**Who it is for**
- A toy importer that supplies supermarket chains and faces price talks with them every year.
- They want a battery toy for ages three and up that plays by itself and fills a gift shelf at a low price.

**What it is**
- A toy robot with track pods at its sides and a camera-like head on a neck. The tracks need not drive it.
- It roams the floor, lights its eyes, nose and rear wheels, and plays tunes and words picked with five keys.

**Targets**
- 100,000 a year.
- Runs on 4.5 V from ordinary shop cells, with 5 hours of play from a set.
- Drives at 0.15 to 0.3 m/s on hard floors and clears bumps of 2 mm.
- Blocked by a wall, it finds its own way out within 5 s.
- The head is posed by hand and stays put while the toy drives.
- Stands at least 160 mm high when posed, yet packs whole into a carton 190 x 120 x 145 mm inside.
- No more than 400 g with cells.
- A child's push of 50 N on the head, with the neck at the end of its travel, breaks nothing.

**Safety and surroundings**
- EN 71-1 and IEC 62115. Cells put in backwards must do no harm.
- Indoors, 5 to 40 °C, up to 90 % humidity in port and store.

**Price and maker**
- USD 4.50 ex works without cells, with a little less expected each year.
- The maker is a toy moulder with hand assembly lines. It has no two-colour moulding and no ultrasonic welding.

The designer's answer:

Positions run forward from the rear axle and up from the floor, in mm.

**1. What the play asks for**
- The toy should come to about 350 g with cells, so 3.4 N stands on the wheels. Rolling drag, taken as a tenth of that, is 0.34 N.
- With the neck stretched forward, a head of about 37 g and the links ask about 0.04 N m at the neck's base.
- The hardest load is the 50 N push on the head.

**2. Finding a way out with one motor**
- Two driven belts would need two motors, two gear trains, a control and a bump sensor. A second 17 g motor alone takes a third of the 50 g left under the mass limit, and the price does not allow it.
- I use one motor and a swivel at x 79. Two small wheels are locked on one axle, driven through bevels by a vertical spindle on the swivel's axis. While they roll, their grip keeps the swivel straight. When the toy is blocked they slip, and the spindle swings the swivel round.
- The pods are then hollow dummies whose cleats clear the floor by 2.5.

**3. Gearing that makes the swivel turn**
- The swivel's torque is the wheels' push times the tyre radius times the bevel ratio. The tyres resist it at 12.45 from the axis. Equal bevels give 10 mm of lever, which is too little. Bevels of 15:11 give 10 x 15/11 = 13.6 mm.
- The train is 8:28, 10:40, 10:40 and 15:11, which is 3.5 x 4 x 4 x 11/15 = 41:1.
- A 130 motor wound for 6 V turns at about 9,400 rpm on 4.5 V. That gives 229 rpm at the axle and 0.24 m/s on 20 mm tyres.
- Running torque is 0.5 mN m x 41 x 0.65 = 13 mN m, or 1.3 N of push against 0.34 N of drag. Stalled, the motor gives 0.07 N m, or 7 N. That is twice the toy's weight, so the tyres slip first.
- Every mesh pairs acetal with nylon. Nylon swells in damp air, so the spindle has 0.5 of end play.

**4. Cells under the drive**
- Motor and lamps draw about 0.3 A. AAA cells of about 1 Ah would last 3.3 h. AA cells of about 2 Ah last 6.7 h, so three AA cells lie side by side, low down, partly under the gearbox.
- Ribs beside each contact let a cell's pip through but stop its flat end about 0.5 short. A reversed cell therefore closes no circuit.
- The door's M2.5 screw is captive, for IEC 62115, and runs in a brass insert, because the door is opened many times.

**5. A neck that lies down in the roof**
- A fixed neck gives the shelf height of 185 but cannot enter a 145 carton. A lift-off head would need a plug that a child can reach.
- Two links of 38 and 41 with three hinges fold forward, the lower one into a channel in the roof. Folded, the toy is about 171 x 108 x 128.
- Friction alone fades as plastic creeps. Each hinge therefore has 5° teeth and an acetal leaf, 1.2 thick on a span of 17.2, that presses about 8 N on a crest. Without friction it holds 8 N x 11 mm x tan 50° = 0.10 N m, against 0.04 needed. One leaf shape serves all three hinges.
- Two O-rings, squeezed 23 %, centre the neck's base.

**6. Stops for a child's push**
- At the elbow, a push on the head's far edge has a lever of up to 85 mm: 50 N x 85 mm = 4.25 N m. At 7 mm radius on two lugs that is 304 N each, on a face of 3.4 x 2.7, or 33 MPa. ABS yields at about 40, so this is tight.
- At the base, with the elbow against its own stop, 50 N x 90 mm = 4.5 N m. The heel bears at about 12.9 mm radius with 349 N, on a floor edge 5.7 wide and 3.0 high, or 20 MPa.
- At the head's front stop the link's push has a lever of only 6 mm about the tilt axis. There 50 N at 47 mm becomes about 390 N on the slot's edge. At 40 MPa that needs about 10 mm² of face, but the edge is a bare corner. It must be bevelled to the link's angle, and this place is tested first.

**7. Light in wheels that turn**
- Lamps in the wheels would need slip rings. Mine stand still on the chassis and shine between six spokes through smoked domes.
- The 61 mm wheels are cups, open toward the chassis, so the lamps reach into them.

**8. Colours without two-colour tools**
- Each colour is its own moulding: white shell, grey trim, black chassis. They are screwed together, since there is no welder. Window and nose lens are cemented.
- The tyres are separate TPE rings stretched over PP wheels.

**9. Materials and processes at 100,000 a year**
- Housings, links and head are injection moulded in ABS, mostly 1.6 thick with about 1° of draft. The chassis needs slides for its sides and nose.
- Domes are PC, because they snap in. Window, face and lens are PS, because they do not flex.
- Gearbox housings are PA6. Swivel, neck hubs and leaves are acetal.
- Shafts are headed or cut from C10C steel and nickel plated. Contacts are stamped from 0.3 strip. The key mat is pressed in silicone.
- The head core, rear wheel, dome, drive wheel and neck hub are each one shape used twice, which saves tools.
- Bought: motor, speaker, switch, lamps, connectors, cells, pins, O-rings, insert, washer and screws.

**10. Leads**
- Leads to the chassis are 140 or longer, so the shell can lie beside it while they are plugged in. The slack folds under the main board.
- Supply, motor and speaker each have their own connector series. Only lamp plugs can be swapped, which does no harm.
- The eye pair runs through both hollow links, with slack for all three hinges.

**Making and assembly**
1. Press the bevel and wheels on the drive axle, and the spindle gear down to its collar.
2. Pass the spindle through gearbox floor and carrier, and press on its bevel. Lay in the axle and close the swivel.
3. Add pins, gears and motor, grease them, and screw on the lid.
4. Fit contacts, switch, speaker, lamp boards and nose parts to the chassis, then the drive unit.
5. Press the rear wheels on by their bare hubs, then snap in the domes. Fit the pods and their plates.
6. Close the upper link round the eye lead, clamp it in the head, and close the head.
7. Close the lower link round the elbow and screw the neck into the trim.
8. Fit window, trim, key mat and main board to the shell. Plug in the leads and screw the shell to the chassis.
9. Insert cells, close the door, test, fold and box.

Service: the door opens with one screw. Four screws from below free the shell and give access to the main board and drive.

**Check against the brief**
- 4.5 V: met, three cells in series.
- 5 h of play: about 6.7 h estimated without sound; 5 h leaves the speaker 0.1 A on average; to be tested.
- Speed: met on fresh cells, 0.24 m/s against 0.15 to 0.3. At 1 V a cell it is 0.16 before load; if worn cells fall below 0.15, the gear ratio must come down.
- 2 mm bumps: the clearance is there, 2.5 under the pods; whether the small tyres climb them, which asks a grip of 0.75 from the TPE, is to be tested.
- Way out within 5 s: the levers favour it, 13.6 against 12.45; to be tested on several floors. If the swivel sticks, the bevel ratio must rise.
- Head holds its pose: met by calculation, 0.10 against 0.04 N m, and about 0.07 once the leaf's preload has crept away; jolts are to be tested.
- Height and carton: met, 185 posed and 171 x 108 x 128 folded.
- Mass: not shown yet, about 350 g against 400 is an estimate; the parts' masses must be added up.
- 50 N on the head: to be tested. The elbow's lugs, at 33 MPa, have little in hand, and the head's front stop takes about 390 N; both need broader faces before release.
- Lights, sounds and five keys: planned in the circuit; the nose lamps, voice chip, fuses and key switches are not drawn, so they must be laid out first, then tested.
- EN 71-1 and IEC 62115: the captive screw and guards are there for them, and the circuit calls for resettable fuses; to be tested.
- 5 to 40 °C and damp: end play allows for swelling; to be tested.
- Volume: the shapes come mostly from moulds, dies and headers, but cavities, cycle times and line hours have still to be worked out for 100,000 a year.
- USD 4.50, and less each year: not costed; parts, tools and labour must be priced before release. One motor, no sensor, dummy tracks and repeated shapes serve it.

Trade-offs I accept:
- 36 moulded shapes and 35 thread-forming screws cost tools and labour.
- Both hard rear wheels are fixed to one axle, so they skid a little in turns.
- The low pods and small tyres keep the toy to hard floors.

design.py (build123d, millimetres) builds the pieces and their assembly, and ends with product, the parts list, where each made piece names the folder of its shop programs. Its other words: bodies: what moves as one, the first standing still; joins: how the copies of a body hold; joints: a tree, each at 0 in the pose drawn; flexible: thin and springy; stops: copies that meet at the end of a range; couples: gears, screws, belts and cables; rolls: how it runs on the floor; cables: drawn only; order: each copy with the way it comes from, and how far; show: about six seconds of the product at work; along: threaded on before the wire is fixed; bends: pressed aside as the other moves; yearly: how many are made in a year; spec: the ratings, loads, sizes and flows of such a product; drives: what moves each axis. Part 1 of 3:

FILE: design.py
"""Bump-and-go toy robot with a folding neck, a lit head and dummy track pods. x runs forward from the rear axle, y to its left."""
import functools
import math

from build123d import *


ADD, CUT, KEEP = Mode.ADD, Mode.SUBTRACT, Mode.INTERSECT
SIDES = (1, -1)
WALL = 1.6
DRAFT, LEAST_DRAFT = 1, 0.6
FAR = 200  # reach of a cutting sketch

# Thread-forming screws 2.2 and their bosses
SCREW_D, SCREW_L, LONG_SCREW_L = 2.2, 6.5, 9.5
PILOT_D, PILOT_L, CLEAR_D, HEAD_ROOM_D = 1.7, 6.4, 2.4, 4.8
BOSS_D, CUP_D, SEAT, SPIGOT = 4.6, 7.2, 1.4, 0.8  # SEAT: plastic under a head; SPIGOT: how far a boss enters its socket

# Rear wheels
AXLE_Z, WHEEL_R, WHEEL_Y, WHEEL_W = 30.5, 30, 32.5, 19.5
TREAD_RIBS, TREAD_W, TREAD_L = 64, 1.3, 13.5
DOME_R, DOME_RISE, DOME_WALL = 21, 3, 1.3
LIP_R, LIP_Z, SPOKE_Z, HUB_END = 21.15, 16.6, 13.9, -1.2
SLEEVE_T = 1.3  # a sleeve carries the lip down to the spokes: its mouth clears the dome's gate, and the dome catches under it
SPOKES, SPOKE_T, SPOKE_FOOT = 6, 1.3, [(3, 1), (9.5, 5.6)]  # foot: radius and z of the edge that clears the lamps
WHEEL_HUB_D, WHEEL_GRIP = 6, (7.4, 12)  # the part of the blind bore that grips the axle
RIM_MIDDLE = [(LIP_R + SLEEVE_T / 2, SPOKE_Z), (LIP_R + SLEEVE_T / 2, LIP_Z + 0.5), (25, 18.6), (27.6, 17.1), (29, SPOKE_Z)]  # where the spokes end
CATCH_Z, BARB_H, BARB_L = SPOKE_Z - 0.15, 0.45, 2.3  # the dome's barbs
ARMS, ARM_W, ARM_T, ARM_Z, ARM_SLIT, SHUT_OFF = 3, 4.5, 1.05, 17.6, 1, 3.5  # their arms, slit out of its skirt from ARM_Z down
REAR_AXLE_D, REAR_AXLE_L = 2.5, 2 * (WHEEL_Y + WHEEL_GRIP[1])  # it bottoms in both hubs, which leaves them 0.5 off the chassis

# Shell: sections that fan round the rear axle.
# Crown x, crown z, lean, depth, half width at the foot, belly, half width at the shoulder, shoulder blend, camber
SKIN = [
    (-39, 38, -90, 9, 40.5, 0.3, 37, 4, 2.5),
    (-38.4, 46, -72, 10.5, 41, 0.3, 36.5, 4.5, 2.7),
    (-36.5, 55, -57, 13.5, 42, 0.6, 35, 5.5, 3.6),
    (-32.8, 63.7, -45, 16, 43.8, 0.9, 33.5, 7, 3.8),
    (-27.6, 71.6, -34, 19, 45.3, 1.3, 32.5, 7, 3),
    (-19.7, 79, -22, 21.5, 46.2, 1.8, 31.5, 6, 1.5),
    (-10, 84.4, -10, 24, 46.8, 2, 31.5, 4, 0.4),
    (0, 87.4, -1, 26.1, 46.6, 2, 31, 3, 0),
    (10, 88.2, 3, 29, 45.3, 2, 29.5, 2.5, 0),
    (20, 86.9, 4, 34, 42.5, 2, 27, 2.5, 0),
    (30, 83.6, 3, 40, 36.5, 1.6, 24.6, 2.5, 0),
    (40, 79, 1, 42, 28, 0.3, 23.8, 2.5, 0),
    (49, 75.2, 0, 40, 24.9, 0.1, 23.6, 2.5, 0),
    (60, 72.7, 0, 38, 24.7, 0.1, 23.5, 2.5, 0),
    (72, 71.7, 0, 37, 24.7, 0.1, 23.5, 2.5, 0),
    (85, 71.5, 0, 37, 24.7, 0.1, 23.5, 2.5, 0),
    (98, 71.3, 0, 37, 24.7, 0.1, 23.5, 2.5, 0),
]
CAB_X = 49  # the step between cab and rear body
# Plans: z, rear x, front x, half width at the rear and at the front, bow of the front, corner radius
NOSE = [(28, 42, 114.2, 25.8, 25.8, 2.5, 4), (62, 42, 105, 24.1, 24.1, 2.5, 4)]
CAB = [(44, 43, 105.8, 23.5, 21.7, 1.5, 4), (82, 43, 92.4, 22.5, 20.5, 1.5, 4)]
LEDGE = [(49, 57.7), (107, 50)]  # top of the nose, x and z
WINDOW = [(53.4, 60), (58.3, 67.4), (93, 64), (106, 64), (106, 51)]
RIM_Z, NOSE_Z, RIM_RAMP = 43.3, 32, (50, 108)  # seam between shell and chassis
ARCH_R = 37
NOTCH_Y, NOTCH_Z = 12.9, 47.8
TAIL = [(-41.2, 40), (-40.5, 50), (-38, 58), (-32.6, 66), (-25, 72)]  # raised panel on the back
TAIL_Y, TAIL_FLANK = 13.8, 5
SLOT_PITCH, SLOT_W, SLOT_Z = 13, 5.3, (35, 43.4)
VENTS, VENT_L, VENT_W, VENT_LEAN = [(3.4, 76.8), (-5.6, 75.8), (-15.3, 72.6)], 12.4, 3.2, 17
BLISTER_X, BLISTER_Y, BLISTER_Z = (82, 100), 28.7, 44
BOWL = [(72.3, -12.6, 10.5, 12.4), (92, -10.3, 14.3, 18.4)]  # z, centre x, half length, half width
KEY_X, KEY_Z = BOWL[0][1], 74.5
KEY_RINGS, KEY_GAP = [(3.6, 4.1), (5.1, 5.6), (9.6, 11.3)], 1.6
KEY_SPOTS = [(0, 0), (7.3, 0), (-7.3, 0), (0, 8.4), (0, -8.4)]
BODY_SCREWS = [(x, s * y, z) for x, y, z in [(103.5, 19, 34), (-28, 21.5, 50)] for s in SIDES]

# Top trim and its channel
TRIM = [(85, 13), (60, 12.8), (36, 13), (22, 15), (9, 20), (-2, 25), (-10, 26.5), (-18, 23.5), (-23.2, 16.5), (-26, 8), (-26.7, 0)]
TRIM_T, BEAD_H, BEAD_W = 1.3, 0.4, 1.3
CHANNEL_X, CHANNEL_Y = (7, 68), 9
CHANNEL_FLOOR = [(7, 70.3), (68, 63)]
STOP_X = 36
BEACON_X, BEACON_Z, BEACON_PITCH = 77, 75, 5.3
TRIM_SCREWS = [(BEACON_X, 0, 65), (-1, 19.5, 80), (-1, -19.5, 80)]

# Neck
NECK_X, NECK_Z, LOWER_L, UPPER_L = 16, 82, 38, 41
LOWER_LEAN, UPPER_LEAN, HEAD_DIP = 44, 3.5, 11
NECK_LEANS = (21, 85)  # lower link, from upright
ELBOW_BENDS = (-85, 35)  # upper link against the lower
LINK_R, LOWER_W, UPPER_W, CHEEK_W, PIVOT_D = 11, 8.6, 6.8, 5, 7
LINK_SCREW, LINK_PIN, LINK_PIN_D = (7.2, -6.5), (20, 7.7), 4.2
UPPER_PINS = [(13, 7.7), (31, -7.7)]
STOP_R, STOP_W, STOP_SPAN, STOP_AT = 7, 3.4, 30, -25
HEEL_R, HEEL_W = 14.4, 8.2  # the neck's rear stop
WIRE_D, WIRE_WAY = 1, 2.3  # 28 AWG; the eye wires lie side by side in the links' left halves
RING_CORD, RING_GAP, PAD_Y = 1.5, 1.15, 10.6  # two O-rings 7 x 1.5, squeezed 23 %, centre the neck in its channel and add 0.06 N m there
HUB_FLANGE_D, HUB_FLAT, HUB_Z = 9.8, 2.7, (7.45, 9.2, PAD_Y + RING_GAP, 12.9)  # end, screw seat, flange, outside
# Click stops: each hinge has a band of teeth right of its link's seam
CLICK, TOOTH_H, TOOTH_FLANK = 5, 0.45, 50  # degrees from tooth to tooth, depth, slope
BASE_TEETH, ELBOW_TEETH, HEAD_TEETH = (90, 155), (115, 271), (-85, 90)  # from the link's direction toward its front
LEAF_L, LEAF_SPAN, LEAF_W, LEAF_T, LEAF_R = 18.5, 17.2, 4.4, 1.2, 11.6  # LEAF_R: from the hinge to its face
NOSE_BITE, NOSE_PRELOAD = 0.35, 0.2  # how deep the nose lies between two teeth, and how far the leaf is bent there
LEAF_Y, BASE_LEAF_Y, BASE_LEAF_AT = -2.3, -3.4, 130

# Head, about its hinge
HEAD_X, HEAD_Y, HEAD_Z, HEAD_R = (-20.5, 35.6), 28.5, 19.2, 11.8
HEAD_FLOOR, HEAD_ROOF = HEAD_Z - HEAD_R, HEAD_Z + HEAD_R
CORE_X, CORE_Y, CORE_R, CORE_IN_R = (HEAD_X[0] + 0.2, HEAD_X[1] - 0.3), 18, 10.15, 8.3
GROOVES, GROOVE_PITCH, GROOVE_X = 19, 2.67, 28.6
FACE_X, FACE_T, EYE_Y, EYE_R = 34.2, 1.2, 12.3, 8.2
FACE_R, FACE_FLAT = 8.95, 0.25  # a flat on one end, inside the core's groove, leaves room for its gate
EAR_R, EAR_Y, SLOT_X = 10.4, (7, 11.5), (-18, 12.5)
BLOCK_Z, STEP_Z, STEP_D = 2.2, 1, 30.4
HEAD_SCREWS, HEAD_SCREW_Z = [(x, s * 18) for x in (25.5, -20) for s in SIDES], 12.8
CLAMP_Y, CLAMP_Z, GRIP_AT = 13.3, 14, (5.2, 1.45)  # GRIP_AT: where the clamp grips the eye wires

# Pods: belt circles x, z, radius. Each is one rigid moulding that clears the floor
POD = [(54.5, 14.9, 11.7), (102, 19.3, 15.7), (62, 38.6, 11.7)]
POD_Y, POD_W, CLEATS, PLATE_Z = 29, 19, 23, 18.6
SPROCKETS, SPROCKET_NOTCHES = [(9.7, 2.5), (13.7, 5.1)], 12  # radius, hub ring
POD_SCREWS = [(62, 26), (87, 26)]

# Chassis
FLOOR_Z, TUB_X, TUB_Y, WAIST_X, NOSE_Y = 17, (-38.3, 111.5), 31, (35.5, 41.5), 24.9
FENDER_Y, FENDER_Z, FENDER_LIP_R = 48, 24.5, 32.2
FENDER_END = [(FENDER_Y - 4, FENDER_Z), (FENDER_Y - 1, FENDER_Z + 1.5), (FENDER_Y + 0.4, FENDER_Z + 5)]
BUMPER_RIBS, BUMPER_PITCH = 5, 4.5
WING = [(-39.3, 40, FENDER_Z), (-39.9, 39.5, RIM_Z)]  # bumper wing: rear x, outer y, z
WING_PAD = [(18, 41.5), (37, 41.5), (37, 29.5), (21, 26.5), (18, 29.5)]  # its raised pad, y and z
WING_RIBS = (23, 27, 31)  # under the pad
LENS_Z, LENS_X, LENSLET_PITCH = 25.8, 110.2, 8.5
LENS_PEG_Y = 12.4
# Bay for three IEC LR6 (AA) cells, 14.5 x 50.5 at most
CELL_D, CELL_L, CELL_PITCH, CELL_Z = 14.3, 50.3, 14.7, 19.9
BAY_X, BAY_Y, BAY_Z, BAY_ROOF = (-4, 52), 22.1, (10.4, 27.4), 28.9
BAY_MID = sum(BAY_X) / 2
CRADLES = BAY_MID - 19, BAY_MID + 19
DOOR_T, DOOR_SCREW, DOOR_TABS, DOOR_TAB_W = 2, (BAY_MID, -26.2), (BAY_MID - 14, BAY_MID, BAY_MID + 14), 7
LUG_W, LUG_TOP = 12, BAY_Z[0] + 3  # the door's screw lug
# The door's screw is captive (IEC 62115): a washer snaps over its thread onto its waist, behind the lug. It runs in a brass insert
CAPTIVE_D, CAPTIVE_L, WAIST_D, WAIST_L, WASHER_D, WASHER_T, INSERT_D, INSERT_L = 2.5, 10, 1.8, 6, 5, 0.4, 3.5, 4
INSERT_Z = BAY_Z[0] + WAIST_L
STRIP_T, CONTACT_W, CONTACT_Y, DIMPLE_D, DIMPLE_H = 0.3, 11, (-5.5, 6.5), 2.2, 0.8
# Two guards flank each contact's leg: an LR6's pip (5.5 across, 1 high) passes between them, its flat end stops 0.5 short of the dimple
LEG_W, LEG_Y, GUARD_GAP, GUARD_W, GUARD_H = 5.6, -3, 6, 1.2, STRIP_T + DIMPLE_H + 0.5
TAG_W, TAG_L, SOLDER_TAG_L, TAG_HOLE = 3, 2, 4, (1.2, 1.3)  # hole: diameter and way from the tip
FOLD_Y, FOLD_R = 7.8, 0.15  # where the tags are folded over the bay's wall
FOLD_END = FOLD_Y + math.pi / 2 * (FOLD_R + STRIP_T / 2)  # in the flat
SPRING_WIRE, SPRING_D, SPRING_COILS, SPRING_FREE = 0.5, 5, 3, 7  # 3.7 N on the shortest cell, 6.7 N on the longest
SPRING_L = round(BAY_X[1] - BAY_X[0] - 2 * STRIP_T - DIMPLE_H - CELL_L, 1)
SPEAKER_AT, SWITCH_AT = (-20.9, 0, 21.5), (-12.2, -22, BAY_Z[0] + WALL + 8)  # the switch stands in a sump that is flush with the door

# Drive: 8:28, 10:40, 10:40 and bevels of 15:11, 41:1 in all
# The bevels gear up, so the swivel's torque is the wheels' push x 13.6 mm: more than one tyre can hold at 12.45 from the axis
SWIVEL_X, SWIVEL_CUP_R, SWIVEL_CUP_Z, SWIVEL_R = 79, 22, 6, 19.7
MODULE, BEVEL_MODULE, SHIFT, BACKLASH = 0.5, 0.75, 0.3, 0.05
MOTOR_TEETH, CROWN_TEETH, PINION_TEETH, IDLER_TEETH, SPINDLE_TEETH, SWIVEL_TEETH, AXLE_TEETH = 8, 28, 10, 40, 40, 15, 11
IDLER_X = SWIVEL_X - MODULE * (PINION_TEETH + SPINDLE_TEETH) / 2
CROWN_X = IDLER_X - MODULE * (PINION_TEETH + IDLER_TEETH) / 2
SHAFT_D, SHAFT_CHAMFER, RUN_D, PRESS_D, PIN_L, PIN_Z = 2, 0.3, 2.12, 1.92, 16, 30.3
CASE_X, CASE_Y, CASE_Z, CASE_WALL = (16, 91.5), 12.6, (29.2, 42, 51.1), 1.5  # CASE_Z: underside, seam and motor axis, top
MOTOR_X, MOTOR_Z, GEAR_Z, CROWN_Z = CROWN_X - 11.5, CASE_Z[1], 32.6, 35.1
IDLER_WHEEL_Z, HUB_TOP = (3, 5.2), CASE_Z[1] - 0.25  # the lid's bosses hold the gears' hubs down
IDLER_HUB_D = 6.6  # wider than the lid's boss, which leaves a free rim for its gate
CASE_SCREWS, LUG_T = [(94, 0), (38, 14.9), (38, -14.9)], 3
MOUNT_SCREWS = [(x, s * y) for x, y in [(94, 19.9), (58.5, 19.9)] for s in SIDES]
DRIVE_R, DRIVE_Y, DRIVE_W, RIM_R, TYRE_Z, DRIVE_AXLE_L = 10, 9.5, 5, 8.25, 0.9, 29
CARRIER_Z, JOURNAL_D, JOURNAL_Z, COVER_Z, COVER_SCREW_X, BEARING_Y = 22.6, 7, 28.6, 3.2, 12, (7, 9.3)
SPINDLE_Z, SPINDLE_L, SWIVEL_PINION_TOP, SPINDLE_GEAR_Z = 13.8, 31, 18.4, (0.4, 2.6)
COLLAR_D, COLLAR_Z = 3.4, (GEAR_Z - 0.8, GEAR_Z)  # the spindle's collar and the floor of its pinion's bore set the swivel's end play
COLLAR_GAP = 0.4  # under the collar: most of that play, clear of the bevels' mesh

# Boards
BOARD_T, LED_HOLE, WIRE_HOLE = 1.2, 0.9, 0.6
MAIN_X, MAIN_Y, MAIN_Z, MAIN_SCREW_Y = (-24.8, 7.5), 24.5, 66, 21
SOCKET_X, SOCKET_PITCH = 3.2, 6.2
# Two-way connectors: pin pitch, hole, socket's length, width and height, height when mated
PH, XH, ZH, PICOBLADE = (2, 0.75, 5.9, 4.5, 6, 8), (2.5, 1, 7.4, 5.75, 7, 9.8), (1.5, 0.73, 4.5, 3.5, 4.5, 5.6), (1.25, 0.5, 4.25, 3.2, 4.2, 5.7)
# Supply, motor and speaker each have a series of their own; only the lamps' plugs can be swapped, which does no harm
SOCKETS = {"right lamps": PH, "supply": XH, "motor": ZH, "eyes": PH, "nose": PH, "speaker": PICOBLADE, "left lamps": PH}
SOCKET_Y = {name: (k - 3) * SOCKET_PITCH for k, name in enumerate(SOCKETS)}
EYE_BOARD, EYE_BOARD_X = (32, 16.4), 19.3
LAMP_BOARD, LAMP_Y, LAMP_Z, LAMP_X = (24, 13), 30.5, 43, 7.5
LAMP_LEDS, LAMP_PADS = [(s * LAMP_X, 1.8) for s in SIDES], [(LAMP_X + s * 1.5, -3.2) for s in SIDES]  # pads: plus, minus
NOSE_BOARD, NOSE_BOARD_X, NOSE_PADS = (23, 14.4), 105, [(9, 5.4), (5.5, 5.4)]
EYE_LEDS, LED_PITCH = [(s * EYE_Y, 0) for s in SIDES], 2.54


def tan(degrees):
    return math.tan(math.radians(degrees))


def polar(radius, degrees):
    return radius * math.cos(math.radians(degrees)), radius * math.sin(math.radians(degrees))


def post(d, root, tip, draft=DRAFT, mode=ADD):
    """A round post or hole along Z at each location, d across at its tip and wider at its root."""
    radii = d / 2 + abs(tip - root) * tan(draft), d / 2
    with Locations((0, 0, (root + tip) / 2)):
        if draft:
            Cone(*radii[:: 1 if tip > root else -1], abs(tip - root), mode=mode)
        else:
            Cylinder(d / 2, abs(tip - root), mode=mode)


def hole(d, mouth, end, lead=0.3):
    """A straight cored hole along Z at each location, with a lead-in at its mouth."""
    post(d, mouth, end, 0, CUT)
    if lead:
        post(d, mouth, mouth + math.copysign(lead, end - mouth), 40, CUT)


def cored(d, mouth, end, lead=0.3):
    """A deep hole with draft along Z at each location; it is d across 2 mm inside its mouth."""
    post(d - 2 * (abs(end - mouth) - 2) * tan(LEAST_DRAFT), mouth, end, LEAST_DRAFT, CUT)
    if lead:
        post(d, mouth, mouth + math.copysign(lead, end - mouth), 40, CUT)


def peg(d, root, tip, lead=0.3):
    """A straight peg along Z at each location, with a lead-in at its tip."""
    neck = tip - math.copysign(lead, tip - root)
    post(d, root, neck, 0)
    post(d - 2 * lead * tan(40), neck, tip, 40)


def button(d, high, z):
    """A spherical cap d across, standing on height z at each location."""
    radius = (d * d / 4 + high * high) / (2 * high)
    with Locations((0, 0, z)):
        Sphere(radius, arc_size1=math.degrees(math.asin(1 - high / radius)), align=(Align.CENTER, Align.CENTER, Align.MIN))


def flat(z, x, y, grow=0.0, r=0.0):
    """A rectangle at height z between the bounds x and y."""
    with BuildSketch(Plane.XY.offset(z)) as sketch:
        with Locations((sum(x) / 2, sum(y) / 2)):
            size = abs(x[1] - x[0]) + 2 * grow, abs(y[1] - y[0]) + 2 * grow
            RectangleRounded(*size, r + grow) if r else Rectangle(*size)
    return sketch.sketch.face()


def joined(*faces):
    """The solid ruled from face to face."""
    return Solid.make_loft([face.outer_wire() for face in faces], ruled=True)


def block(x, y, root, tip, draft=DRAFT, r=0.0):
    """A block or pocket with the bounds x and y at its tip, wider at its root."""
    if not draft:
        return Solid.extrude(flat(root, x, y, r=r), (0, 0, tip - root))
    return joined(flat(root, x, y, abs(tip - root) * tan(draft), r), flat(tip, x, y, r=r))


def both(half):
    return -half, half


def across(points, y0=-FAR, y1=FAR):
    """A side outline (x, z) drawn out from y0 to y1."""
    return Solid.extrude(Face(Wire.make_polygon([(x, y0, z) for x, z in points])), (0, y1 - y0, 0))


def along(points):
    """An end outline (y, z) drawn out along x."""
    return Solid.extrude(Face(Wire.make_polygon([(-FAR, y, z) for y, z in points])), (2 * FAR, 0, 0))


def under(line, drop=0.0):
    """All that lies under a sloping line (x, z), lowered by drop."""
    (x0, z0), (x1, z1) = line
    return across([*[(x, z0 - drop + (x - x0) * (z1 - z0) / (x1 - x0)) for x in (0, FAR)], (FAR, -FAR), (0, -FAR)])


def outward(side, x=0.0, z=0.0):
    """A place on the centre plane whose Z points out to the left (1) or right (-1), and whose Y is up."""
    return Location(Plane((x, 0, z), x_dir=(-side, 0, 0), z_dir=(0, side, 0)))


def forward(x, y=0.0, z=0.0):
    """A place whose Z points forward and whose Y is up."""
    return Location(Plane((x, y, z), x_dir=(0, 1, 0), z_dir=(1, 0, 0)))


# ---------------------------------------------------------------- body

def eased(rows):
    """The rows with one more between each two, on curves that never overshoot them."""
    rates = [[v - u for u, v in zip(a, b)] for a, b in zip(rows, rows[1:])]
    slopes = [rates[0], *([2 * p * q / (p + q) if p * q > 0 else 0 for p, q in zip(a, b)] for a, b in zip(rates, rates[1:])), rates[-1]]
    out = [rows[0]]
    for a, b, p, q in zip(rows, rows[1:], slopes, slopes[1:]):
        out += [[(u + v) / 2 + (s - t) / 8 for u, v, s, t in zip(a, b, p, q)], b]
    return out


def skin_section(row, inset):
    x, z, lean, depth, foot_w, belly, shoulder_w, blend, camber = row
    up = Vector(*polar(1, lean)[::-1]).rotate(Axis.X, 90)
    flank = inset * math.hypot(1, (foot_w - shoulder_w) / depth)
    lift = inset * (foot_w - shoulder_w) / depth
    foot, corner = Vector(foot_w - flank, depth), Vector(shoulder_w - flank + lift, camber + inset)
    bulge, crown = (foot + corner) / 2 + Vector(2 * belly, 0), Vector(0, inset - camber * (1 - 2 * blend / shoulder_w))
    a, b = (corner + (p - corner).normalized() * (blend - 0.3 * inset) for p in (bulge, crown))
    crown = Vector(0, 2 * inset - b.Y)
    left, right = ([Vector(x, s * p.X, z) - up * p.Y for p in (foot, bulge, a, corner, b, crown)] for s in SIDES)
    curves = left[:3], left[2:5], [left[4], left[5], right[4]], right[4:1:-1], right[2::-1]
    return Wire([*(Edge.make_bezier(*c) for c in curves), Edge.make_line(right[0], left[0])])


@functools.cache
def skin(inset):
    """The sculpted rear body and the roof line, inset from the outside."""
    return Solid.make_loft([skin_section(row, inset) for row in eased(SKIN)])


def cab_plan(row, inset):
    z, rear, front, rear_w, front_w, bow, r = row
    corner = front - inset - bow, front_w - inset
    with BuildSketch(Plane.XY.offset(z)) as plan:
        with BuildLine():
            Polyline(corner, (rear, rear_w - inset), (rear, inset - rear_w), (corner[0], -corner[1]))
            ThreePointArc((corner[0], -corner[1]), (front - inset, 0), corner)
        make_face()
        fillet(plan.vertices().group_by(Axis.X)[-1], r - inset)
    return plan.sketch.face()


def top_edges(shape):
    """The edges round a shape's upper face, but for its rear one."""
    top = max((f for f in shape.faces() if f.normal_at().Z > 0.8), key=lambda f: f.area)
    return top.edges().sort_by(Axis.X)[1:]


@functools.cache
def nose(inset):
    with BuildPart() as form:
        add(joined(*(cab_plan(row, inset) for row in NOSE)))
        add(under(LEDGE, inset), mode=KEEP)
        if inset < 1:
            fillet(top_edges(form), 1.4 - inset)
    return form.part


@functools.cache
def cab(inset):
    with BuildPart() as form:
        add(joined(*(cab_plan(row, inset) for row in CAB)))
        with BuildSketch(Plane.XZ):
            with BuildLine():
                roof = Spline(*[(x, z - inset - 0.2) for x, z, *_ in SKIN if x >= 40])
                Polyline(roof @ 1, (FAR, (roof @ 1).Y), (FAR, FAR), (40, FAR), roof @ 0)
            make_face()
        extrude(amount=FAR, both=True, mode=CUT)
        if inset < 1:
            fillet(top_edges(form), 2 - inset)
    return form.part


def tail_panel(inset):
    sections = []
    for y, sunk in [(-TAIL_Y - TAIL_FLANK, TAIL_FLANK), (-TAIL_Y, 0), (TAIL_Y, 0), (TAIL_Y + TAIL_FLANK, TAIL_FLANK)]:
        line = [Vector(x + inset + sunk, y - math.copysign(inset / 2, y), z - (inset + sunk) * (z - 40) / 50) for x, z in TAIL]
        inside = Vector(-20, line[0].Y, 50)
        sections.append(Face(Wire([Edge.make_spline(line), Edge.make_line(line[-1], inside), Edge.make_line(inside, line[0])])))
    return joined(*sections)


def blister(side, inset):
    """The rounded blister on each side of the nose."""
    x0, x1 = BLISTER_X
    with BuildPart() as form:
        add(block((x0 + 1 + inset, x1 - 1 - inset), (side * 19, side * (BLISTER_Y - inset)), NOSE_Z - 2, BLISTER_Z - inset))
        fillet(form.edges().filter_by(Axis.Y, tolerance=0.1).group_by(Axis.Z)[-1], 4 - inset)
        if not inset:
            fillet(form.faces().sort_by(Axis.Y)[-1 if side > 0 else 0].edges().sort_by(Axis.Z)[1:], 1.5)
    return form.part


@functools.cache
def shell_form(inset):
    """The shell as one solid: its outside at inset 0, the room in it at WALL."""
    step = CAB_X - inset
    with BuildPart() as form:
        add(skin(1.1 * inset))
        add(across([(step + 1, 20), (step - 1, 100), (FAR, 100), (FAR, 20)]), mode=CUT)
        add([nose(inset), cab(inset), tail_panel(inset), *(blister(s, inset) for s in SIDES)])
    return form.part


def below_seam(arch=ARCH_R, rise=0.0):
    """All that lies under the seam between shell and chassis."""
    with BuildPart() as room:
        add(across([(-FAR, RIM_Z + rise), (RIM_RAMP[0], RIM_Z + rise), (RIM_RAMP[1], NOSE_Z + rise), (FAR, NOSE_Z + rise), (FAR, -FAR), (-FAR, -FAR)]))
        if arch:
            with Locations(outward(1, 0, AXLE_Z)):
                Cylinder(arch, 2 * FAR)
    return room.part


def bowl(grow):
    """The key bowl's hollow, grown by a wall."""
    (z0, *low), (z1, *high) = BOWL
    rings = [Pos(x, 0, z) * Face(Wire([Edge.make_ellipse(a + grow, b + grow)])) for z, (x, a, b) in [(z0 - grow, low), (z1, high)]]
    return joined(*rings)


def key_outlines(grow, z):
    """The middle key and the four round it."""
    middle, inner, outer = KEY_RINGS
    with BuildSketch(Plane.XY.offset(z)) as keys:
        for turn in range(0, 360, 90):
            with BuildLine():
                rims = []
                for half, more in [(inner, -grow), (outer, grow)]:
                    span = 45 - math.degrees((KEY_GAP / 2 - grow) / min(half))
                    rims.append(ThreePointArc(*[(polar(half[0] + more, turn + k * span)[0], polar(half[1] + more, turn + k * span)[1]) for k in (-1, 0, 1)]))
                for end in (0, 1):
                    Line(rims[0] @ end, rims[1] @ end)
            make_face()
        fillet(keys.vertices(), 1.5 + grow)
        Ellipse(middle[0] + grow, middle[1] + grow)
    return keys.sketch


def vents(grow=0.0):
    with BuildPart() as bars:
        with BuildSketch(Plane.XZ):
            with Locations(*VENTS):
                SlotOverall(VENT_L + 2 * grow, VENT_W + 2 * grow, rotation=90 - VENT_LEAN)
        extrude(amount=FAR, both=True)
        add(block(both(FAR), both(31), 0, FAR, 0), mode=CUT)
    return bars.part


def nose_slots():
    with BuildPart() as slots:
        with BuildSketch(Plane.YZ.offset(104)):
            with Locations((0, SLOT_Z[1])):
                with GridLocations(SLOT_PITCH, 0, 3, 1):
                    SlotOverall(2 * (SLOT_Z[1] - SLOT_Z[0]), SLOT_W, rotation=90)
                Rectangle(50, 20, align=(Align.CENTER, Align.MIN), mode=CUT)
        extrude(amount=20)
    return slots.part


def tail_notch():
    """Room in the shell's rim for the bumper."""
    return block((-50, -35), both(NOTCH_Y), RIM_Z - 1, NOTCH_Z, 5)


def shell_opening():
    """The way through the roof for the channel and its two hubs."""
    return block((NECK_X - LINK_R - 0.4, CHANNEL_X[1] + 2.2), both(11.2), 100, 60, 0).fuse(block((NECK_X - 5.5, NECK_X + 5.5), both(HUB_Z[3] + 0.5), 100, 60, 0))


def trim_ribs(grow=0.0):
    """The ribs that tie the trim's rear bosses to its channel, or their slots in the roof."""
    ribs = []
    for x, y, z in TRIM_SCREWS[1:]:
        run = Vector(CHANNEL_X[0] + 1.3 - x, math.copysign(CHANNEL_Y + 0.5, y) - y)
        ribs.append(Location(Plane((x, y, z), x_dir=run, z_dir=(0, 0, 1))) * block((0, run.length), both(0.55 + grow), 12, 1 - grow, LEAST_DRAFT))
    return ribs


def make_body_shell():
    board_top = MAIN_Z + BOARD_T
    board_screws = [(KEY_X, s * MAIN_SCREW_Y) for s in SIDES]
    with BuildPart() as fittings:  # bowl, bosses and screw cups
        add(bowl(WALL - 0.1))
        for x, y, z in BODY_SCREWS:
            with Locations((x, y)):
                post(BOSS_D, z + (20 if x > 0 else 30), z - SPIGOT, LEAST_DRAFT)
        with Locations(*board_screws):
            post(BOSS_D, 90, board_top, LEAST_DRAFT)
        for x, y, z in TRIM_SCREWS:
            with Locations((x, y)):
                post(CUP_D + 0.4, z + 12, z - SEAT)
    with BuildPart() as room:
        add(shell_form(WALL))
        add(fittings.part, mode=CUT)
    with BuildPart() as shell:
        add(shell_form(0))
        add(below_seam(ARCH_R + 0.1) - fittings.part, mode=CUT)
        add(room.part, mode=CUT)
        add(tail_notch(), mode=CUT)
        add(vents() - skin(0.7), mode=CUT)
        add(across(WINDOW), mode=CUT)
        add(nose_slots(), mode=CUT)
        add([shell_opening(), bowl(0), *trim_ribs(0.3)], mode=CUT)
        extrude(Pos(KEY_X, 0) * key_outlines(0.2, BOWL[0][0] + 0.5), amount=-3, mode=CUT)
        for x, y, z in BODY_SCREWS:
            with Locations((x, y)):
                cored(PILOT_D, z - SPIGOT, z + 11)
        with Locations(*board_screws):
            cored(PILOT_D, board_top, board_top + 11)
        for x, y, z in TRIM_SCREWS:
            with Locations((x, y)):
                post(BOSS_D + 0.3, z + 12, z, mode=CUT)
                hole(CLEAR_D, z - SEAT, z, 0)
    return shell.part


def trim_outline(inset):
    rim = Edge.make_spline([Vector(p) for p in TRIM + [(x, -y) for x, y in TRIM[-2::-1]]])
    steps = [(inset + (rim.length - 2 * inset) * k / 40) / rim.length for k in range(41)]
    with BuildSketch(Plane.XY.offset(66)) as outline:
        with BuildLine():
            edge = Spline(*[rim @ t + (rim % t).rotate(Axis.Z, 90) * inset for t in steps])
            Line(edge @ 1, edge @ 0)
        make_face()
        fillet(outline.vertices(), 2 - inset)
    return Solid.extrude(outline.sketch.face(), (0, 0, 50))


def channel(grow):
    """The hollow that the neck folds into, grown by a wall; its sides open upward by half a degree."""
    x, y = (CHANNEL_X[0], CHANNEL_X[1] + grow), both(CHANNEL_Y + grow)
    return joined(*(flat(z, x, y, (z - NECK_Z) * tan(LEAST_DRAFT)) for z in (55, 100)))


def base_leaf_pocket():
    """The pocket in the channel's floor in which the neck's click leaf lies on its two ends."""
    return BASE_LEAF * block(both(LEAF_L / 2 + 0.03), both(LEAF_W / 2 + 0.05), 3, -LEAF_T, 7)


def base_leaf_frame():
    """The frame round that pocket, and the window under the leaf into which it bends."""
    rear, front = (spot(BASE_LEAF, s * (LEAF_L / 2 + 1))[::2] for s in (-1, 1))
    seats = [spot(BASE_LEAF, s * LEAF_SPAN / 2, 0, -LEAF_T)[0] for s in (-1, 1)]
    y0, y1 = BASE_LEAF_Y - LEAF_W / 2, BASE_LEAF_Y + LEAF_W / 2
    frame = block((rear[0] + 0.05, front[0]), (y0 - 1.1, y1 + 1), MAIN_Z + BOARD_T + 0.2, 72, LEAST_DRAFT) & under([rear, front])
    return frame, block(seats, (y0 - 0.05, y1 + 0.05), 71, 65, LEAST_DRAFT)


def make_top_trim():
    frame, window = base_leaf_frame()
    lean = NECK_LEANS[1]
    stop_z = NECK_Z + (STOP_X - NECK_X) / tan(lean) - LINK_R / math.sin(math.radians(lean))
    with BuildPart() as trough:
        add(channel(WALL - 0.1))
        add(under(CHANNEL_FLOOR, WALL), mode=CUT)
        with Locations(*[outward(s, NECK_X, NECK_Z) for s in SIDES]):  # friction pads
            post(HUB_FLANGE_D + 0.2, CHANNEL_Y + 0.5, PAD_Y, 0)
        for x, y, z in TRIM_SCREWS:
            with Locations((x, y)):
                post(BOSS_D, z + 11, z)
        add(trim_ribs())
        add(skin(-0.7), mode=KEEP)
    with BuildPart() as trim:
        add(trim_outline(0))
        add(skin(-TRIM_T - BEAD_H), mode=KEEP)
        add(trim_outline(BEAD_W) - skin(-TRIM_T), mode=CUT)
        add(skin(-0.06), mode=CUT)
        add(trough.part)
        add(channel(0) - under(CHANNEL_FLOOR), mode=CUT)
        # room for the link's heel, which stops on the floor's edge; way for the eye wires; forward stop
        add([frame, block((NECK_X, NECK_X + 2), (WIRE_WAY, CHANNEL_Y + 0.3), 68.5, NECK_Z - LINK_R - 0.4, 0)])
        add([block((0, NECK_X), (-0.1, HEEL_W + 0.3), 60, 75, 0), block((0, NECK_X + 6), (-0.1, WIRE_WAY + 0.2), 60, 75, 0), base_leaf_pocket(), window], mode=CUT)
        add(block((STOP_X - 1.3, STOP_X), both(CHANNEL_Y + 0.3), 66.3, stop_z))
        with Locations(outward(1, NECK_X, NECK_Z)):
            Cylinder(LINK_R + 0.3, 2 * CHANNEL_Y - 0.4, mode=CUT)
            Cylinder(PIVOT_D / 2 + 0.1, 2 * HUB_Z[3], mode=CUT)
        add(bowl(-0.1), mode=CUT)
        add(block((BEACON_X - 2.6, BEACON_X + 2.6), both(8.2), BEACON_Z - 2.6, BEACON_Z, 22, 0.6))
        with Locations((BEACON_X, 0)), GridLocations(0, BEACON_PITCH, 1, 3):
            button(4.2, 1.3, BEACON_Z)
        for x, y, z in TRIM_SCREWS:
            with Locations((x, y)):
                cored(PILOT_D, z, z + PILOT_L)
    return trim.part


PANE = WALL + 0.05, WALL + 1.25  # insets of the window's two faces
SKIRT_Y = 16.3
WINDOW_END = [(0, 40), (WINDOW[0][0] - 4, 40), (WINDOW[0][0] - 1, 80), (0, 80)]  # what is cut off behind


def boss_room():
    """Room in the window's corners for the shell's front bosses."""
    with BuildPart() as room:
        with Locations(*[(x, y) for x, y, _ in BODY_SCREWS if x > 0]):
            post(BOSS_D + 0.6, LEDGE[1][1] - 4, LEDGE[1][1] - 0.6)
    return room.part.solids()


def make_window():
    with BuildPart() as skirt:  # backs the three slots in the nose
        add(nose(PANE[0]))
        add(block((90, FAR), both(SKIRT_Y - 0.3), NOSE_Z + 1, 56, 0.7), mode=KEEP)
        add(nose(PANE[1]), mode=CUT)
    with BuildPart() as window:
        add(cab(PANE[0]))
        add(under(WINDOW[1:3], -1.3), mode=KEEP)
        add(under(LEDGE, PANE[1]), mode=CUT)
        add(across(WINDOW_END), mode=CUT)
        add(skirt.part)
        add(cab(PANE[1]), mode=CUT)
        add(boss_room(), mode=CUT)
    return window.part


MAT_Z = BOWL[0][0] - WALL + 0.1  # underside of the bowl
MAT, KEY_SWITCH_H = (11.8, 13.8), 2.1


def make_key_mat():
    board_top = MAIN_Z + BOARD_T
    with BuildPart() as mat:
        for key in key_outlines(0, MAT_Z).faces():
            extrude(key, amount=KEY_Z - MAT_Z, dir=(0, 0, 1))
        fillet(mat.edges().group_by(Axis.Z)[-1], 0.9)
        with BuildSketch(Plane.XY.offset(board_top)):  # web and foot
            Ellipse(*MAT)
        extrude(amount=MAT_Z - board_top)
        with BuildSketch(Plane.XY.offset(board_top)):
            Ellipse(MAT[0] - 1.2, MAT[1] - 1.2)
        extrude(amount=MAT_Z - board_top - 0.6, mode=CUT)
        with Locations(*KEY_SPOTS):  # a plunger over each key switch
            post(3, MAT_Z - 0.3, board_top + KEY_SWITCH_H + 0.3, 5)
    return mat.part


# ---------------------------------------------------------------- chassis

def tub_plan(z, inset):
    """The chassis wall's outline at a height; it has its full size at the seam."""
    inset += (RIM_Z - z) * tan(DRAFT)
    half = [(TUB_X[1] - 2.3 - inset, NOSE_Y - inset), (WAIST_X[1] - 0.4 * inset, NOSE_Y - inset), (WAIST_X[0] - 0.4 * inset, TUB_Y - inset), (TUB_X[0] + inset, TUB_Y - inset)]
    with BuildSketch(Plane.XY.offset(z)) as plan:
        with BuildLine():
            Polyline(*half, *[(x, -y) for x, y in half[::-1]])
            ThreePointArc((half[0][0], -half[0][1]), (TUB_X[1] - inset, 0), half[0])
        make_face()
        fillet(plan.vertices().group_by(Axis.X)[-1], 4.5 - inset)
    return plan.sketch.face()


def tub(inset):
    with BuildPart() as form:
        add(joined(tub_plan(FLOOR_Z + inset, inset), tub_plan(75, inset)))
        add(across([(-45, FLOOR_Z + 12 + 1.4 * inset), (-28, FLOOR_Z - 5 + 1.4 * inset), (-45, 0)]), mode=CUT)
    return form.part


def fender(outline):
    """The left fender's arch and its two legs, from a section (radius, y)."""
    with BuildPart() as arch:
        revolve(Pos(0, 0, AXLE_Z) * outline, Axis((0, 0, AXLE_Z), (0, -1, 0)), 180)
        leg = Solid.extrude(Pos(0, 0, AXLE_Z) * outline, ((AXLE_Z - FENDER_Z) * tan(2), 0, FENDER_Z - AXLE_Z))
        add([leg, leg.mirror(Plane.YZ)])
    return arch.part


def fender_section():
    with BuildSketch() as section:
        with BuildLine():
            Polyline((ARCH_R - WALL, 42.5), (ARCH_R - WALL, TUB_Y - 1), (ARCH_R, TUB_Y - 1), (ARCH_R, 43))
            TangentArc((ARCH_R, 43), (34, FENDER_Y + 0.6), tangent=(0, 1))
            Line((34, FENDER_Y + 0.6), (FENDER_LIP_R, FENDER_Y + 0.6))
            Line((FENDER_LIP_R, FENDER_Y + 0.6), (FENDER_LIP_R, FENDER_Y - 1))
            TangentArc((ARCH_R - WALL, 42.5), (FENDER_LIP_R, FENDER_Y - 1), tangent=(0, 1))
        make_face()
    return section.sketch.face()


def wheel_side():
    """The left fender and the bumper wing behind it."""
    with BuildPart() as side:
        add(fender(fender_section()))
        add(along([*FENDER_END, (FENDER_Y - 0.3, 75), (60, 75), (60, FENDER_Z)]), mode=CUT)  # rounded ends, and draft on the rim
        with BuildPart(mode=Mode.PRIVATE) as wing:
            plans = [[(x, 13.2, z), (x + 1.6, y, z), (-33, y, z), (-33, TUB_Y - 1, z), (-37.5, TUB_Y - 1, z), (-37.5, 13.2, z)] for x, y, z in WING]
            pad = [[(x + 0.06 * (y - WING_PAD[0][0]) + 0.03 * (WING_PAD[0][1] - z), y, z) for y, z in WING_PAD] for x in (-39, -40.6)]
            add([joined(*(Face(Wire.make_polygon(corners)) for corners in sections)) for sections in (plans, pad)])
            add(across([(-41.6, RIM_Z), (-41.2, 30), (-38.5, FENDER_Z - 2), (-37.4, FENDER_Z - 2), (-37.4, RIM_Z)], 13.2, 16.4))
            add([across([(-38, 30), (-40.1 + 0.06 * (y - WING_PAD[0][0]), 30), (-39.6 + 0.06 * (y - WING_PAD[0][0]), FENDER_Z), (-38, FENDER_Z)], y - 0.8, y + 0.8) for y in WING_RIBS])
            with Locations(outward(1, 0, AXLE_Z)):
                post(2 * ARCH_R - 1, TUB_Y - 2, 50, 0, CUT)
            add(block(both(ARCH_R - 0.5), (TUB_Y - 2, 50), 0, AXLE_Z, 0), mode=CUT)
        add(wing.part)
    return side.part


def bay_room(grow=0.0):
    return block((BAY_X[0] - grow, BAY_X[1] + grow), both(BAY_Y + grow), BAY_Z[0] - 1, BAY_Z[1] + grow, LEAST_DRAFT)


def lens_outline(grow):
    return Face(Wire.make_polygon([(s * (w + grow), t * (3.2 + grow), 0) for s, t, w in [(1, -1, 13.2), (1, 1, 14.6), (-1, 1, 14.6), (-1, -1, 13.2)]]))


def lens_seat():
    """The rebate, window and two peg holes for the nose lens."""
    with BuildPart() as seat:
        with Locations(forward(LENS_X, 0, LENS_Z)):
            add([Solid.extrude(lens_outline(0.1), (0, 0, 3)), block(both(LENSLET_PITCH + 1.8), both(2.2), 1, -2, 0)])
            with GridLocations(2 * LENS_PEG_Y, 0, 2, 1):
                post(2, 1, -2.5, 0)
    return seat.part.solids()


def side_openings(side):
    """The rear axle's bore, and a lamp board's seat with its pilot hole and two windows for the lamps' legs; the plug passes through one."""
    with BuildPart() as openings:
        with Locations(outward(side, 0, AXLE_Z)):
            post(REAR_AXLE_D + 0.15, 33, 24.3, LEAST_DRAFT)
        with Locations(outward(side, 0, LAMP_Z)):
            add(block(*(both(v / 2 + 0.15) for v in LAMP_BOARD), 33, LAMP_Y))
            post(PILOT_D - 0.06, LAMP_Y + 1, 24.3, LEAST_DRAFT)
            with GridLocations(2 * LAMP_X, 0, 2, 1):
                add(block(both(2.8), (-4.8, 3.8), LAMP_Y + 1, 28))
    return openings.part.solids()


def tab_windows(reach):
    """Windows in the bay's left wall for the door's tabs."""
    top, half = BAY_Z[0] + DOOR_T, DOOR_TAB_W / 2 + 0.3
    return [block((x - half, x + half), (BAY_Y - 1, reach), top - 0.1, top + 2.7, 0) for x in DOOR_TABS]


def switch_pocket():
    """The switch's pocket."""
    x, y, z = SWITCH_AT
    return Pos(x, y) * block(both(SWITCH_L / 2 + 0.05), both(SWITCH_W / 2 + 0.05), z + 1, z - SWITCH_H, LEAST_DRAFT)

def make_chassis():
    floor, bay_wall = FLOOR_Z + WALL, ((BAY_X[0] - 1.6, BAY_X[1] + 1.6), both(BAY_Y + 1.7))
    left = wheel_side()
    with BuildPart() as cradles:  # for the cells
        add([block((x - 0.5, x + 0.5), both(BAY_Y + 0.5), BAY_Z[1] + 0.5, CELL_Z + 3) for x in CRADLES])
        with Locations(forward(0, 0, CELL_Z)), GridLocations(CELL_PITCH, 0, 3, 1):
            post(CELL_D + 0.3, *BAY_X, 0, CUT)
    with BuildPart() as chassis:
        add(tub(0))
        add(below_seam(ARCH_R - 0.4), mode=KEEP)
        add(across([(-39.3, FENDER_Z), (-39.3, NOTCH_Z - 0.2), (-37.3, NOTCH_Z - 0.2), (-37.1, RIM_Z - 1), (-37.1, FENDER_Z)], *both(NOTCH_Y - 0.3)))
        add([left, left.mirror(Plane.XZ)])
        add(tub(WALL), mode=CUT)
        with GridLocations(0, BUMPER_PITCH, 1, BUMPER_RIBS):
            add(across([(-39, NOTCH_Z - 0.5), (-41.2, NOTCH_Z - 0.8), (-41, 30), (-39, FENDER_Z + 0.3)], -0.7, 0.7))
        with Locations(forward(108, 0, LENS_Z)), GridLocations(41, 0, 2, 1):  # two nubs on the nose
            add(block(both(0.9), both(2.8), 0, 2.8, 12, 0.8))
        # inside and underside
        add(block(*bay_wall, floor - 0.5, BAY_ROOF))
        add(block(*bay_wall, FLOOR_Z + 0.5, BAY_Z[0]))
        for x, y, z in BODY_SCREWS:
            with Locations((x, y)):
                post(CUP_D + 0.4, floor - 0.5, z)
        add([block((x - 2.5, FAR), (y - math.copysign(2.5, y), math.copysign(FAR, y)), floor - 0.5, NOSE_Z - 1) & tub(WALL / 2) for x, y, _ in BODY_SCREWS if x > 0])
        with Locations(*MOUNT_SCREWS):
            post(BOSS_D, floor - 0.5, CASE_Z[0])
        add([block((x - 1, x + 1), (y, math.copysign(NOSE_Y - 1, y)), floor - 0.5, CASE_Z[0] - 1) for x, y in MOUNT_SCREWS])
        for s in SIDES:  # axle bearings, tied to the bay
            add(block(both(2.1), (s * 24.8, s * (TUB_Y - 1.2)), floor - 0.5, LAMP_Z + 2.5, LEAST_DRAFT))
            add(block(both(2), (s * (BAY_Y + 1), s * 26), floor - 0.5, BAY_ROOF - 0.3, LEAST_DRAFT))
        with Locations(DOOR_SCREW):
            post(WASHER_D + 3, FLOOR_Z + 0.5, LUG_TOP)
            post(2 * INSERT_D, floor - 0.5, INSERT_Z + INSERT_L + 2.6)
        with Locations(SPEAKER_AT[:2]):
            post(SPEAKER_D + 2.6, floor - 0.5, SPEAKER_AT[2] + 2)
            post(SPEAKER_D + 0.2, SPEAKER_AT[2] + 2, SPEAKER_AT[2], 3, CUT)
            post(SPEAKER_D - 3, SPEAKER_AT[2], floor, 3, CUT)
        with Locations((SPEAKER_AT[0] + 1, 0)):
            for radius, count in [(0, 1), (4.2, 6), (8.8, 12)]:
                with PolarLocations(radius, count):
                    hole(2.9, FLOOR_Z, floor, 0)
        with Locations(SWITCH_AT[:2]):
            add(block(both(SWITCH_L / 2 + WALL), both(SWITCH_W / 2 + WALL), FLOOR_Z + 0.5, BAY_Z[0]))
            add(block(both(4.5), both(2), BAY_Z[0], BAY_Z[0] + WALL), mode=CUT)
        add(switch_pocket(), mode=CUT)
        add(block((NOSE_BOARD_X - 1.4, NOSE_BOARD_X - 0.07), both(8), floor - 0.5, floor + 6, LEAST_DRAFT))  # backs the nose board
        for s in SIDES:
            with Locations(*[outward(s, x, z) for x, z in POD_SCREWS]):
                post(6, NOSE_Y - 1, POD_Y + SPIGOT)
                add(block(both(0.6), both(6), NOSE_Y - 1, POD_Y - 0.05))
                cored(PILOT_D, POD_Y + SPIGOT, NOSE_Y - 1.4)
            add(side_openings(s), mode=CUT)
        with Locations((SWIVEL_X, 0)):
            post(2 * SWIVEL_CUP_R + 0.4, floor, FLOOR_Z, 0, CUT)
        add(bay_room(), mode=CUT)
        add(cradles.part)
        add([block((x, x + 1.4 * way), (BAY_Y - 1.3, BAY_Y + 0.5), BAY_Z[1] + 0.5, BAY_Z[0] + DOOR_T + 0.05, LEAST_DRAFT) for x, way in zip(BAY_X, SIDES)])  # door rests
        add(tab_windows(BAY_Y + 3), mode=CUT)
        add(block((BAY_MID - LUG_W / 2 - 0.3, BAY_MID + LUG_W / 2 + 0.3), (-BAY_Y - 3, 1 - BAY_Y), BAY_Z[0] - 1, LUG_TOP), mode=CUT)
        for x, way in zip(BAY_X, SIDES):  # a ledge over the contacts, with their guards, and a slot and a rebate for each tag
            add(block((x - way * 0.5, x + way * 1.3), both(BAY_Y + 0.5), BAY_Z[1] + 0.5, CELL_Z + CONTACT_Y[1]))
            with GridLocations(0, CELL_PITCH, 1, 3):
                add([block((x - way * 0.5, x + way * (GUARD_H - 0.03)), (s * (GUARD_GAP / 2 + 0.03), s * (GUARD_GAP / 2 + GUARD_W)), BAY_Z[1] + 0.5, CELL_Z + LEG_Y + 0.3, LEAST_DRAFT) for s in SIDES])
                add(block((x, x + way * (STRIP_T + 0.1)), both(TAG_W / 2 + 0.1), CELL_Z, BAY_ROOF, 0), mode=CUT)
                add(block((x - way * 2.5, x + way * 0.6), both(TAG_W / 2 + 1), BAY_ROOF + 1, CELL_Z + FOLD_Y + FOLD_R - 0.05), mode=CUT)
        with Locations(DOOR_SCREW):
            post(WASHER_D + 0.3, LUG_TOP, INSERT_Z, mode=CUT)
            hole(INSERT_D, INSERT_Z, INSERT_Z + INSERT_L + 1, 0.2)
        with Locations(*MOUNT_SCREWS):
            cored(PILOT_D, CASE_Z[0], floor)
        for x, y, z in BODY_SCREWS:
            with Locations((x, y)):
                post(HEAD_ROOM_D, FLOOR_Z, z - SPIGOT - SEAT, mode=CUT)
                hole(BOSS_D + 0.2, z, z - SPIGOT)
                hole(CLEAR_D, z - SPIGOT - SEAT, z, 0)
        add(lens_seat(), mode=CUT)
    return chassis.part


def make_nose_lens():
    with BuildPart() as lens:
        extrude(lens_outline(0), amount=1.2, dir=(0, 0, 1))
        with GridLocations(LENSLET_PITCH, 0, 3, 1):  # three lenslets
            button(5, 0.7, 1.2)
        with GridLocations(2 * LENS_PEG_Y, 0, 2, 1):
            peg(1.92, 0, -2.2)
    return lens.part


def make_battery_door():
    z, top = BAY_Z[0], BAY_Z[0] + DOOR_T
    with BuildPart() as door:
        add(block(BAY_X, both(BAY_Y - 0.1), top, z, 2, 0.6))
        for end in (z, LUG_TOP):  # the lug, and a rib that spreads its load along the edge
            add(block((BAY_MID - LUG_W / 2, BAY_MID + LUG_W / 2), (DOOR_SCREW[1] - 3.8, 2.9 - BAY_Y), top, end, 2, 1.5))
        add(block((BAY_X[0] + 6, BAY_X[1] - 6), (0.35 - BAY_Y, 1.45 - BAY_Y), top, top + 3, 2))
        add([block((x - DOOR_TAB_W / 2, x + DOOR_TAB_W / 2), (BAY_Y - 2.6, BAY_Y + 1.8), top, top + 1.5, 2) for x in DOOR_TABS])
        add([block((BAY_X[0] + 8, BAY_X[1] - 8), (s * CELL_PITCH / 2 - 0.5, s * CELL_PITCH / 2 + 0.5), top, top + 2.5, 3) for s in SIDES])
        add([block((x - 0.5, x + 0.5), both(BAY_Y - 3), top, CELL_Z - CELL_D / 2 - 0.15, 10) for x in CRADLES])
        with Locations(DOOR_SCREW):
            hole(CAPTIVE_D + 0.2, z, LUG_TOP, 0)
    return door.part


def contact_outline(places, tag_l):
    """The corners of a contact's blank, and their radii."""
    (foot, top), half = CONTACT_Y, places[-1] + CONTACT_W / 2
    flank = [(LEG_W, LEG_Y, 0.3), (LEG_W, top, 0.6), (TAG_W, top, 0.15), (TAG_W, FOLD_END + tag_l, 0.6)]
    legs = [(x + s * w / 2, y, r) for x in places for s in (-1, 1) for w, y, r in flank[::-s]]
    return [(-half, foot, 0.8), (-half, LEG_Y, 0.8), *legs, (half, LEG_Y, 0.8), (half, foot, 0.8)]


def contact_blank(places, tag_l):
    """A strip with a leg, a tag and a dimple at each cell's place; Y is up, Z toward the cell."""
    corners = contact_outline(places, tag_l)
    with BuildPart() as strip:
        with BuildSketch() as blank:
            Polygon(*[corner[:2] for corner in corners[::-1]], align=None)
            for x, y, radius in corners:
                fillet(blank.vertices().sort_by_distance((x, y, 0))[0], radius)
            if len(places) == 1:
                with Locations((0, FOLD_END + tag_l - TAG_HOLE[1])):
                    Circle(TAG_HOLE[0] / 2, mode=CUT)
        extrude(amount=STRIP_T)
        with Locations(*[(x, 0) for x in places]):  # it meets a cell's plus, or centres a spring
            post(DIMPLE_D, STRIP_T, STRIP_T + DIMPLE_H, 45)
            post(DIMPLE_D, 0, DIMPLE_H, 45, CUT)
    return strip.part


def contact(places, tag_l):
    """The plate as fitted, its tags folded back."""
    blank = contact_blank(places, tag_l)
    tags = blank & block(both(FAR), (FOLD_END, FAR), -1, 1, 0)
    with BuildPart() as strip:
        add(blank)
        split(bisect_by=Plane.XZ.offset(-FOLD_Y))
        revolve(strip.faces().group_by(Axis.Y)[-1], Axis((0, FOLD_Y, -FOLD_R), (-1, 0, 0)), 90)
        add([Pos(0, FOLD_Y + FOLD_R, -FOLD_R) * Rot(-90, 0, 0) * Pos(0, -FOLD_END) * tag for tag in tags.solids()])
    return strip.part


def make_end_contact():
    return contact([0], SOLDER_TAG_L)


def make_bridge_contact():
    return contact(both(CELL_PITCH / 2), TAG_L)


def make_cell_spring():
    with BuildPart() as spring:
        post(SPRING_D, 0, SPRING_L, 0)
        hole(SPRING_D - 2 * SPRING_WIRE, 0, SPRING_L, 0)
    return spring.part


# ---------------------------------------------------------------- rear wheels and pods

def make_rear_wheel():
    with BuildPart() as wheel:
        with BuildSketch(Plane.XZ):
            with BuildLine():
                Polyline((WHEEL_R - 1.8, TREAD_L), (WHEEL_R - WALL, 0), (WHEEL_R, 0), (WHEEL_R - 0.2, TREAD_L))
                ThreePointArc((WHEEL_R - 0.2, TREAD_L), (28.2, 17.6), (25, WHEEL_W))
                ThreePointArc((25, WHEEL_W), (23.8, 19.2), (22.8, 18.4))
                Polyline((22.8, 18.4), (22.4, 19), (21.6, 19), (21.5, LIP_Z), (LIP_R, SPOKE_Z), (LIP_R + SLEEVE_T, SPOKE_Z), (22.8, LIP_Z), (24.8, 17.8))
                ThreePointArc((24.8, 17.8), (26.9, 16.5), (WHEEL_R - 1.8, TREAD_L))
            make_face()
        revolve(axis=Axis.Z)
        with PolarLocations(0, TREAD_RIBS, -90):
            add(joined(*(flat(z, (WHEEL_R - 0.8, r), both(w / 2)) for z, r, w in [(0, AXLE_Z, TREAD_W), (TREAD_L + 0.5, AXLE_Z - 0.2, TREAD_W - 0.3)])))
        with BuildPart(mode=Mode.PRIVATE) as spoke:
            (hub_r, hub_z), (_, foot_z) = SPOKE_FOOT
            add(block((0, WHEEL_R - 1), both(SPOKE_T / 2), WHEEL_W, hub_z, LEAST_DRAFT))
            add(across([(hub_r, 0), *SPOKE_FOOT, (35, foot_z), (35, 0)]), mode=CUT)
            add(across([(-1, SPOKE_Z), *RIM_MIDDLE, (35, SPOKE_Z), (35, 20), (-1, 20)]), mode=CUT)
        with PolarLocations(0, SPOKES):
            add(spoke.part)
        post(WHEEL_HUB_D, SPOKE_Z, HUB_END, LEAST_DRAFT)
        cored(REAR_AXLE_D + 0.16, HUB_END, WHEEL_GRIP[0])
        hole(REAR_AXLE_D - 0.04, *WHEEL_GRIP, 0)
    return wheel.part


def arm_room(tip):
    """The width that one of the dome's arms takes, from its root down to tip."""
    return joined(*(flat(z, (DOME_R - 3, DOME_R + 2), both(ARM_W / 2), (z - ARM_Z) * tan(SHUT_OFF)) for z in (ARM_Z, tip)))


def make_wheel_dome():
    rim, tip = 18.6, CATCH_Z - BARB_L
    with BuildPart() as arm:
        with BuildSketch(Plane.XZ):
            Polygon((DOME_R - ARM_T, ARM_Z), (DOME_R - ARM_T + 0.07, tip), (DOME_R - 0.1, tip), (LIP_R + BARB_H, CATCH_Z),
                    (DOME_R + 0.04, CATCH_Z), (DOME_R, ARM_Z), align=None)
        revolve(axis=Axis.Z)
        add(Rot(0, 0, 180 / SPOKES) * arm_room(tip), mode=KEEP)
    with BuildPart() as dome:
        with BuildSketch(Plane.XZ):
            with BuildLine():
                TangentArc((0, rim + DOME_RISE), (DOME_R - 0.05, rim), tangent=(1, 0))
                Polyline((DOME_R - 0.05, rim), (DOME_R, ARM_Z), (DOME_R - 0.1, SPOKE_Z), (DOME_R - 1.15, SPOKE_Z), (DOME_R - DOME_WALL, ARM_Z))
                TangentArc((0, rim + DOME_RISE - DOME_WALL), (DOME_R - DOME_WALL, ARM_Z), tangent=(1, 0))
                Line((0, rim + DOME_RISE), (0, rim + DOME_RISE - DOME_WALL))
            make_face()
        revolve(axis=Axis.Z)
        with PolarLocations(0, ARMS, 180 / SPOKES):  # an arm in every other gap between the spokes
            add(block((DOME_R - 3, DOME_R + 2), both(ARM_W / 2 + ARM_SLIT), SPOKE_Z, ARM_Z), mode=CUT)
        with PolarLocations(0, ARMS):
            add(arm.part)
    return dome.part


def belt(z, grow=0.0):
    """The outline of a pod at height z: a belt drawn round its three circles."""
    runs = []
    for (x0, y0, r0), (x1, y1, r1) in zip(POD, POD[1:] + POD[:1]):
        normal = math.degrees(math.atan2(y1 - y0, x1 - x0) - math.acos((r0 - r1) / math.hypot(x1 - x0, y1 - y0)))
        runs.append([Vector(x, y, z) + Vector(*polar(r + grow, normal)) for x, y, r in ((x0, y0, r0), (x1, y1, r1))])
    edges = []
    for (a, b), (c, _) in zip(runs, runs[1:] + runs[:1]):
        edges += [Edge.make_line(a, b), Edge.make_tangent_arc(b, b - a, c)]
    return Face(Wire(edges))


def make_right_pod():
    mid, lean = POD_W / 2, POD_W / 2 * tan(DRAFT)
    path = belt(mid).outer_wire()
    cleat = joined(*(flat(z, both(1.7 - less), (-0.7 + less, 0.7)) for z, less in [(-6.2, 0.12), (0, 0), (6.2, 0.12)]))
    with BuildPart() as pod:
        add(joined(belt(0, -lean), belt(mid), belt(POD_W, -lean)))
        fillet(pod.edges().group_by(Axis.Z)[0], 1)
        spots = [(k + 0.35) / CLEATS for k in range(CLEATS)]
        with Locations(*[Location(Plane(path @ t, x_dir=path % t, z_dir=(0, 0, 1))) for t in spots]):
            add(cleat)
        add(joined(belt(WALL, -WALL - 0.15), belt(POD_W, -WALL + 0.15)), mode=CUT)
        with Locations(*[(x, y) for x, y, _ in POD]):  # sockets for the plate
            post(5.6, WALL, PLATE_Z)
            post(3.1, PLATE_Z, PLATE_Z - 0.3, 40, CUT)
            post(2.4, PLATE_Z - 3.2, WALL + 1, mode=CUT)
        with BuildSketch(Plane.XY.offset(PLATE_Z)):  # six flats crush on each round peg
            with Locations(*[(x, y) for x, y, _ in POD]):
                RegularPolygon(2.95 / 2, 6, major_radius=False)
        extrude(amount=-3.2, mode=CUT)
        with Locations(*POD_SCREWS):
            post(9, WALL, SPIGOT + WALL, 10)
            hole(6.2, 0, SPIGOT)
            hole(CLEAR_D, 0, SPIGOT + WALL, 0)
    return pod.part


def make_left_pod():
    with BuildPart() as pod:
        mirror(make_right_pod(), about=Plane.XY)
    return pod.part
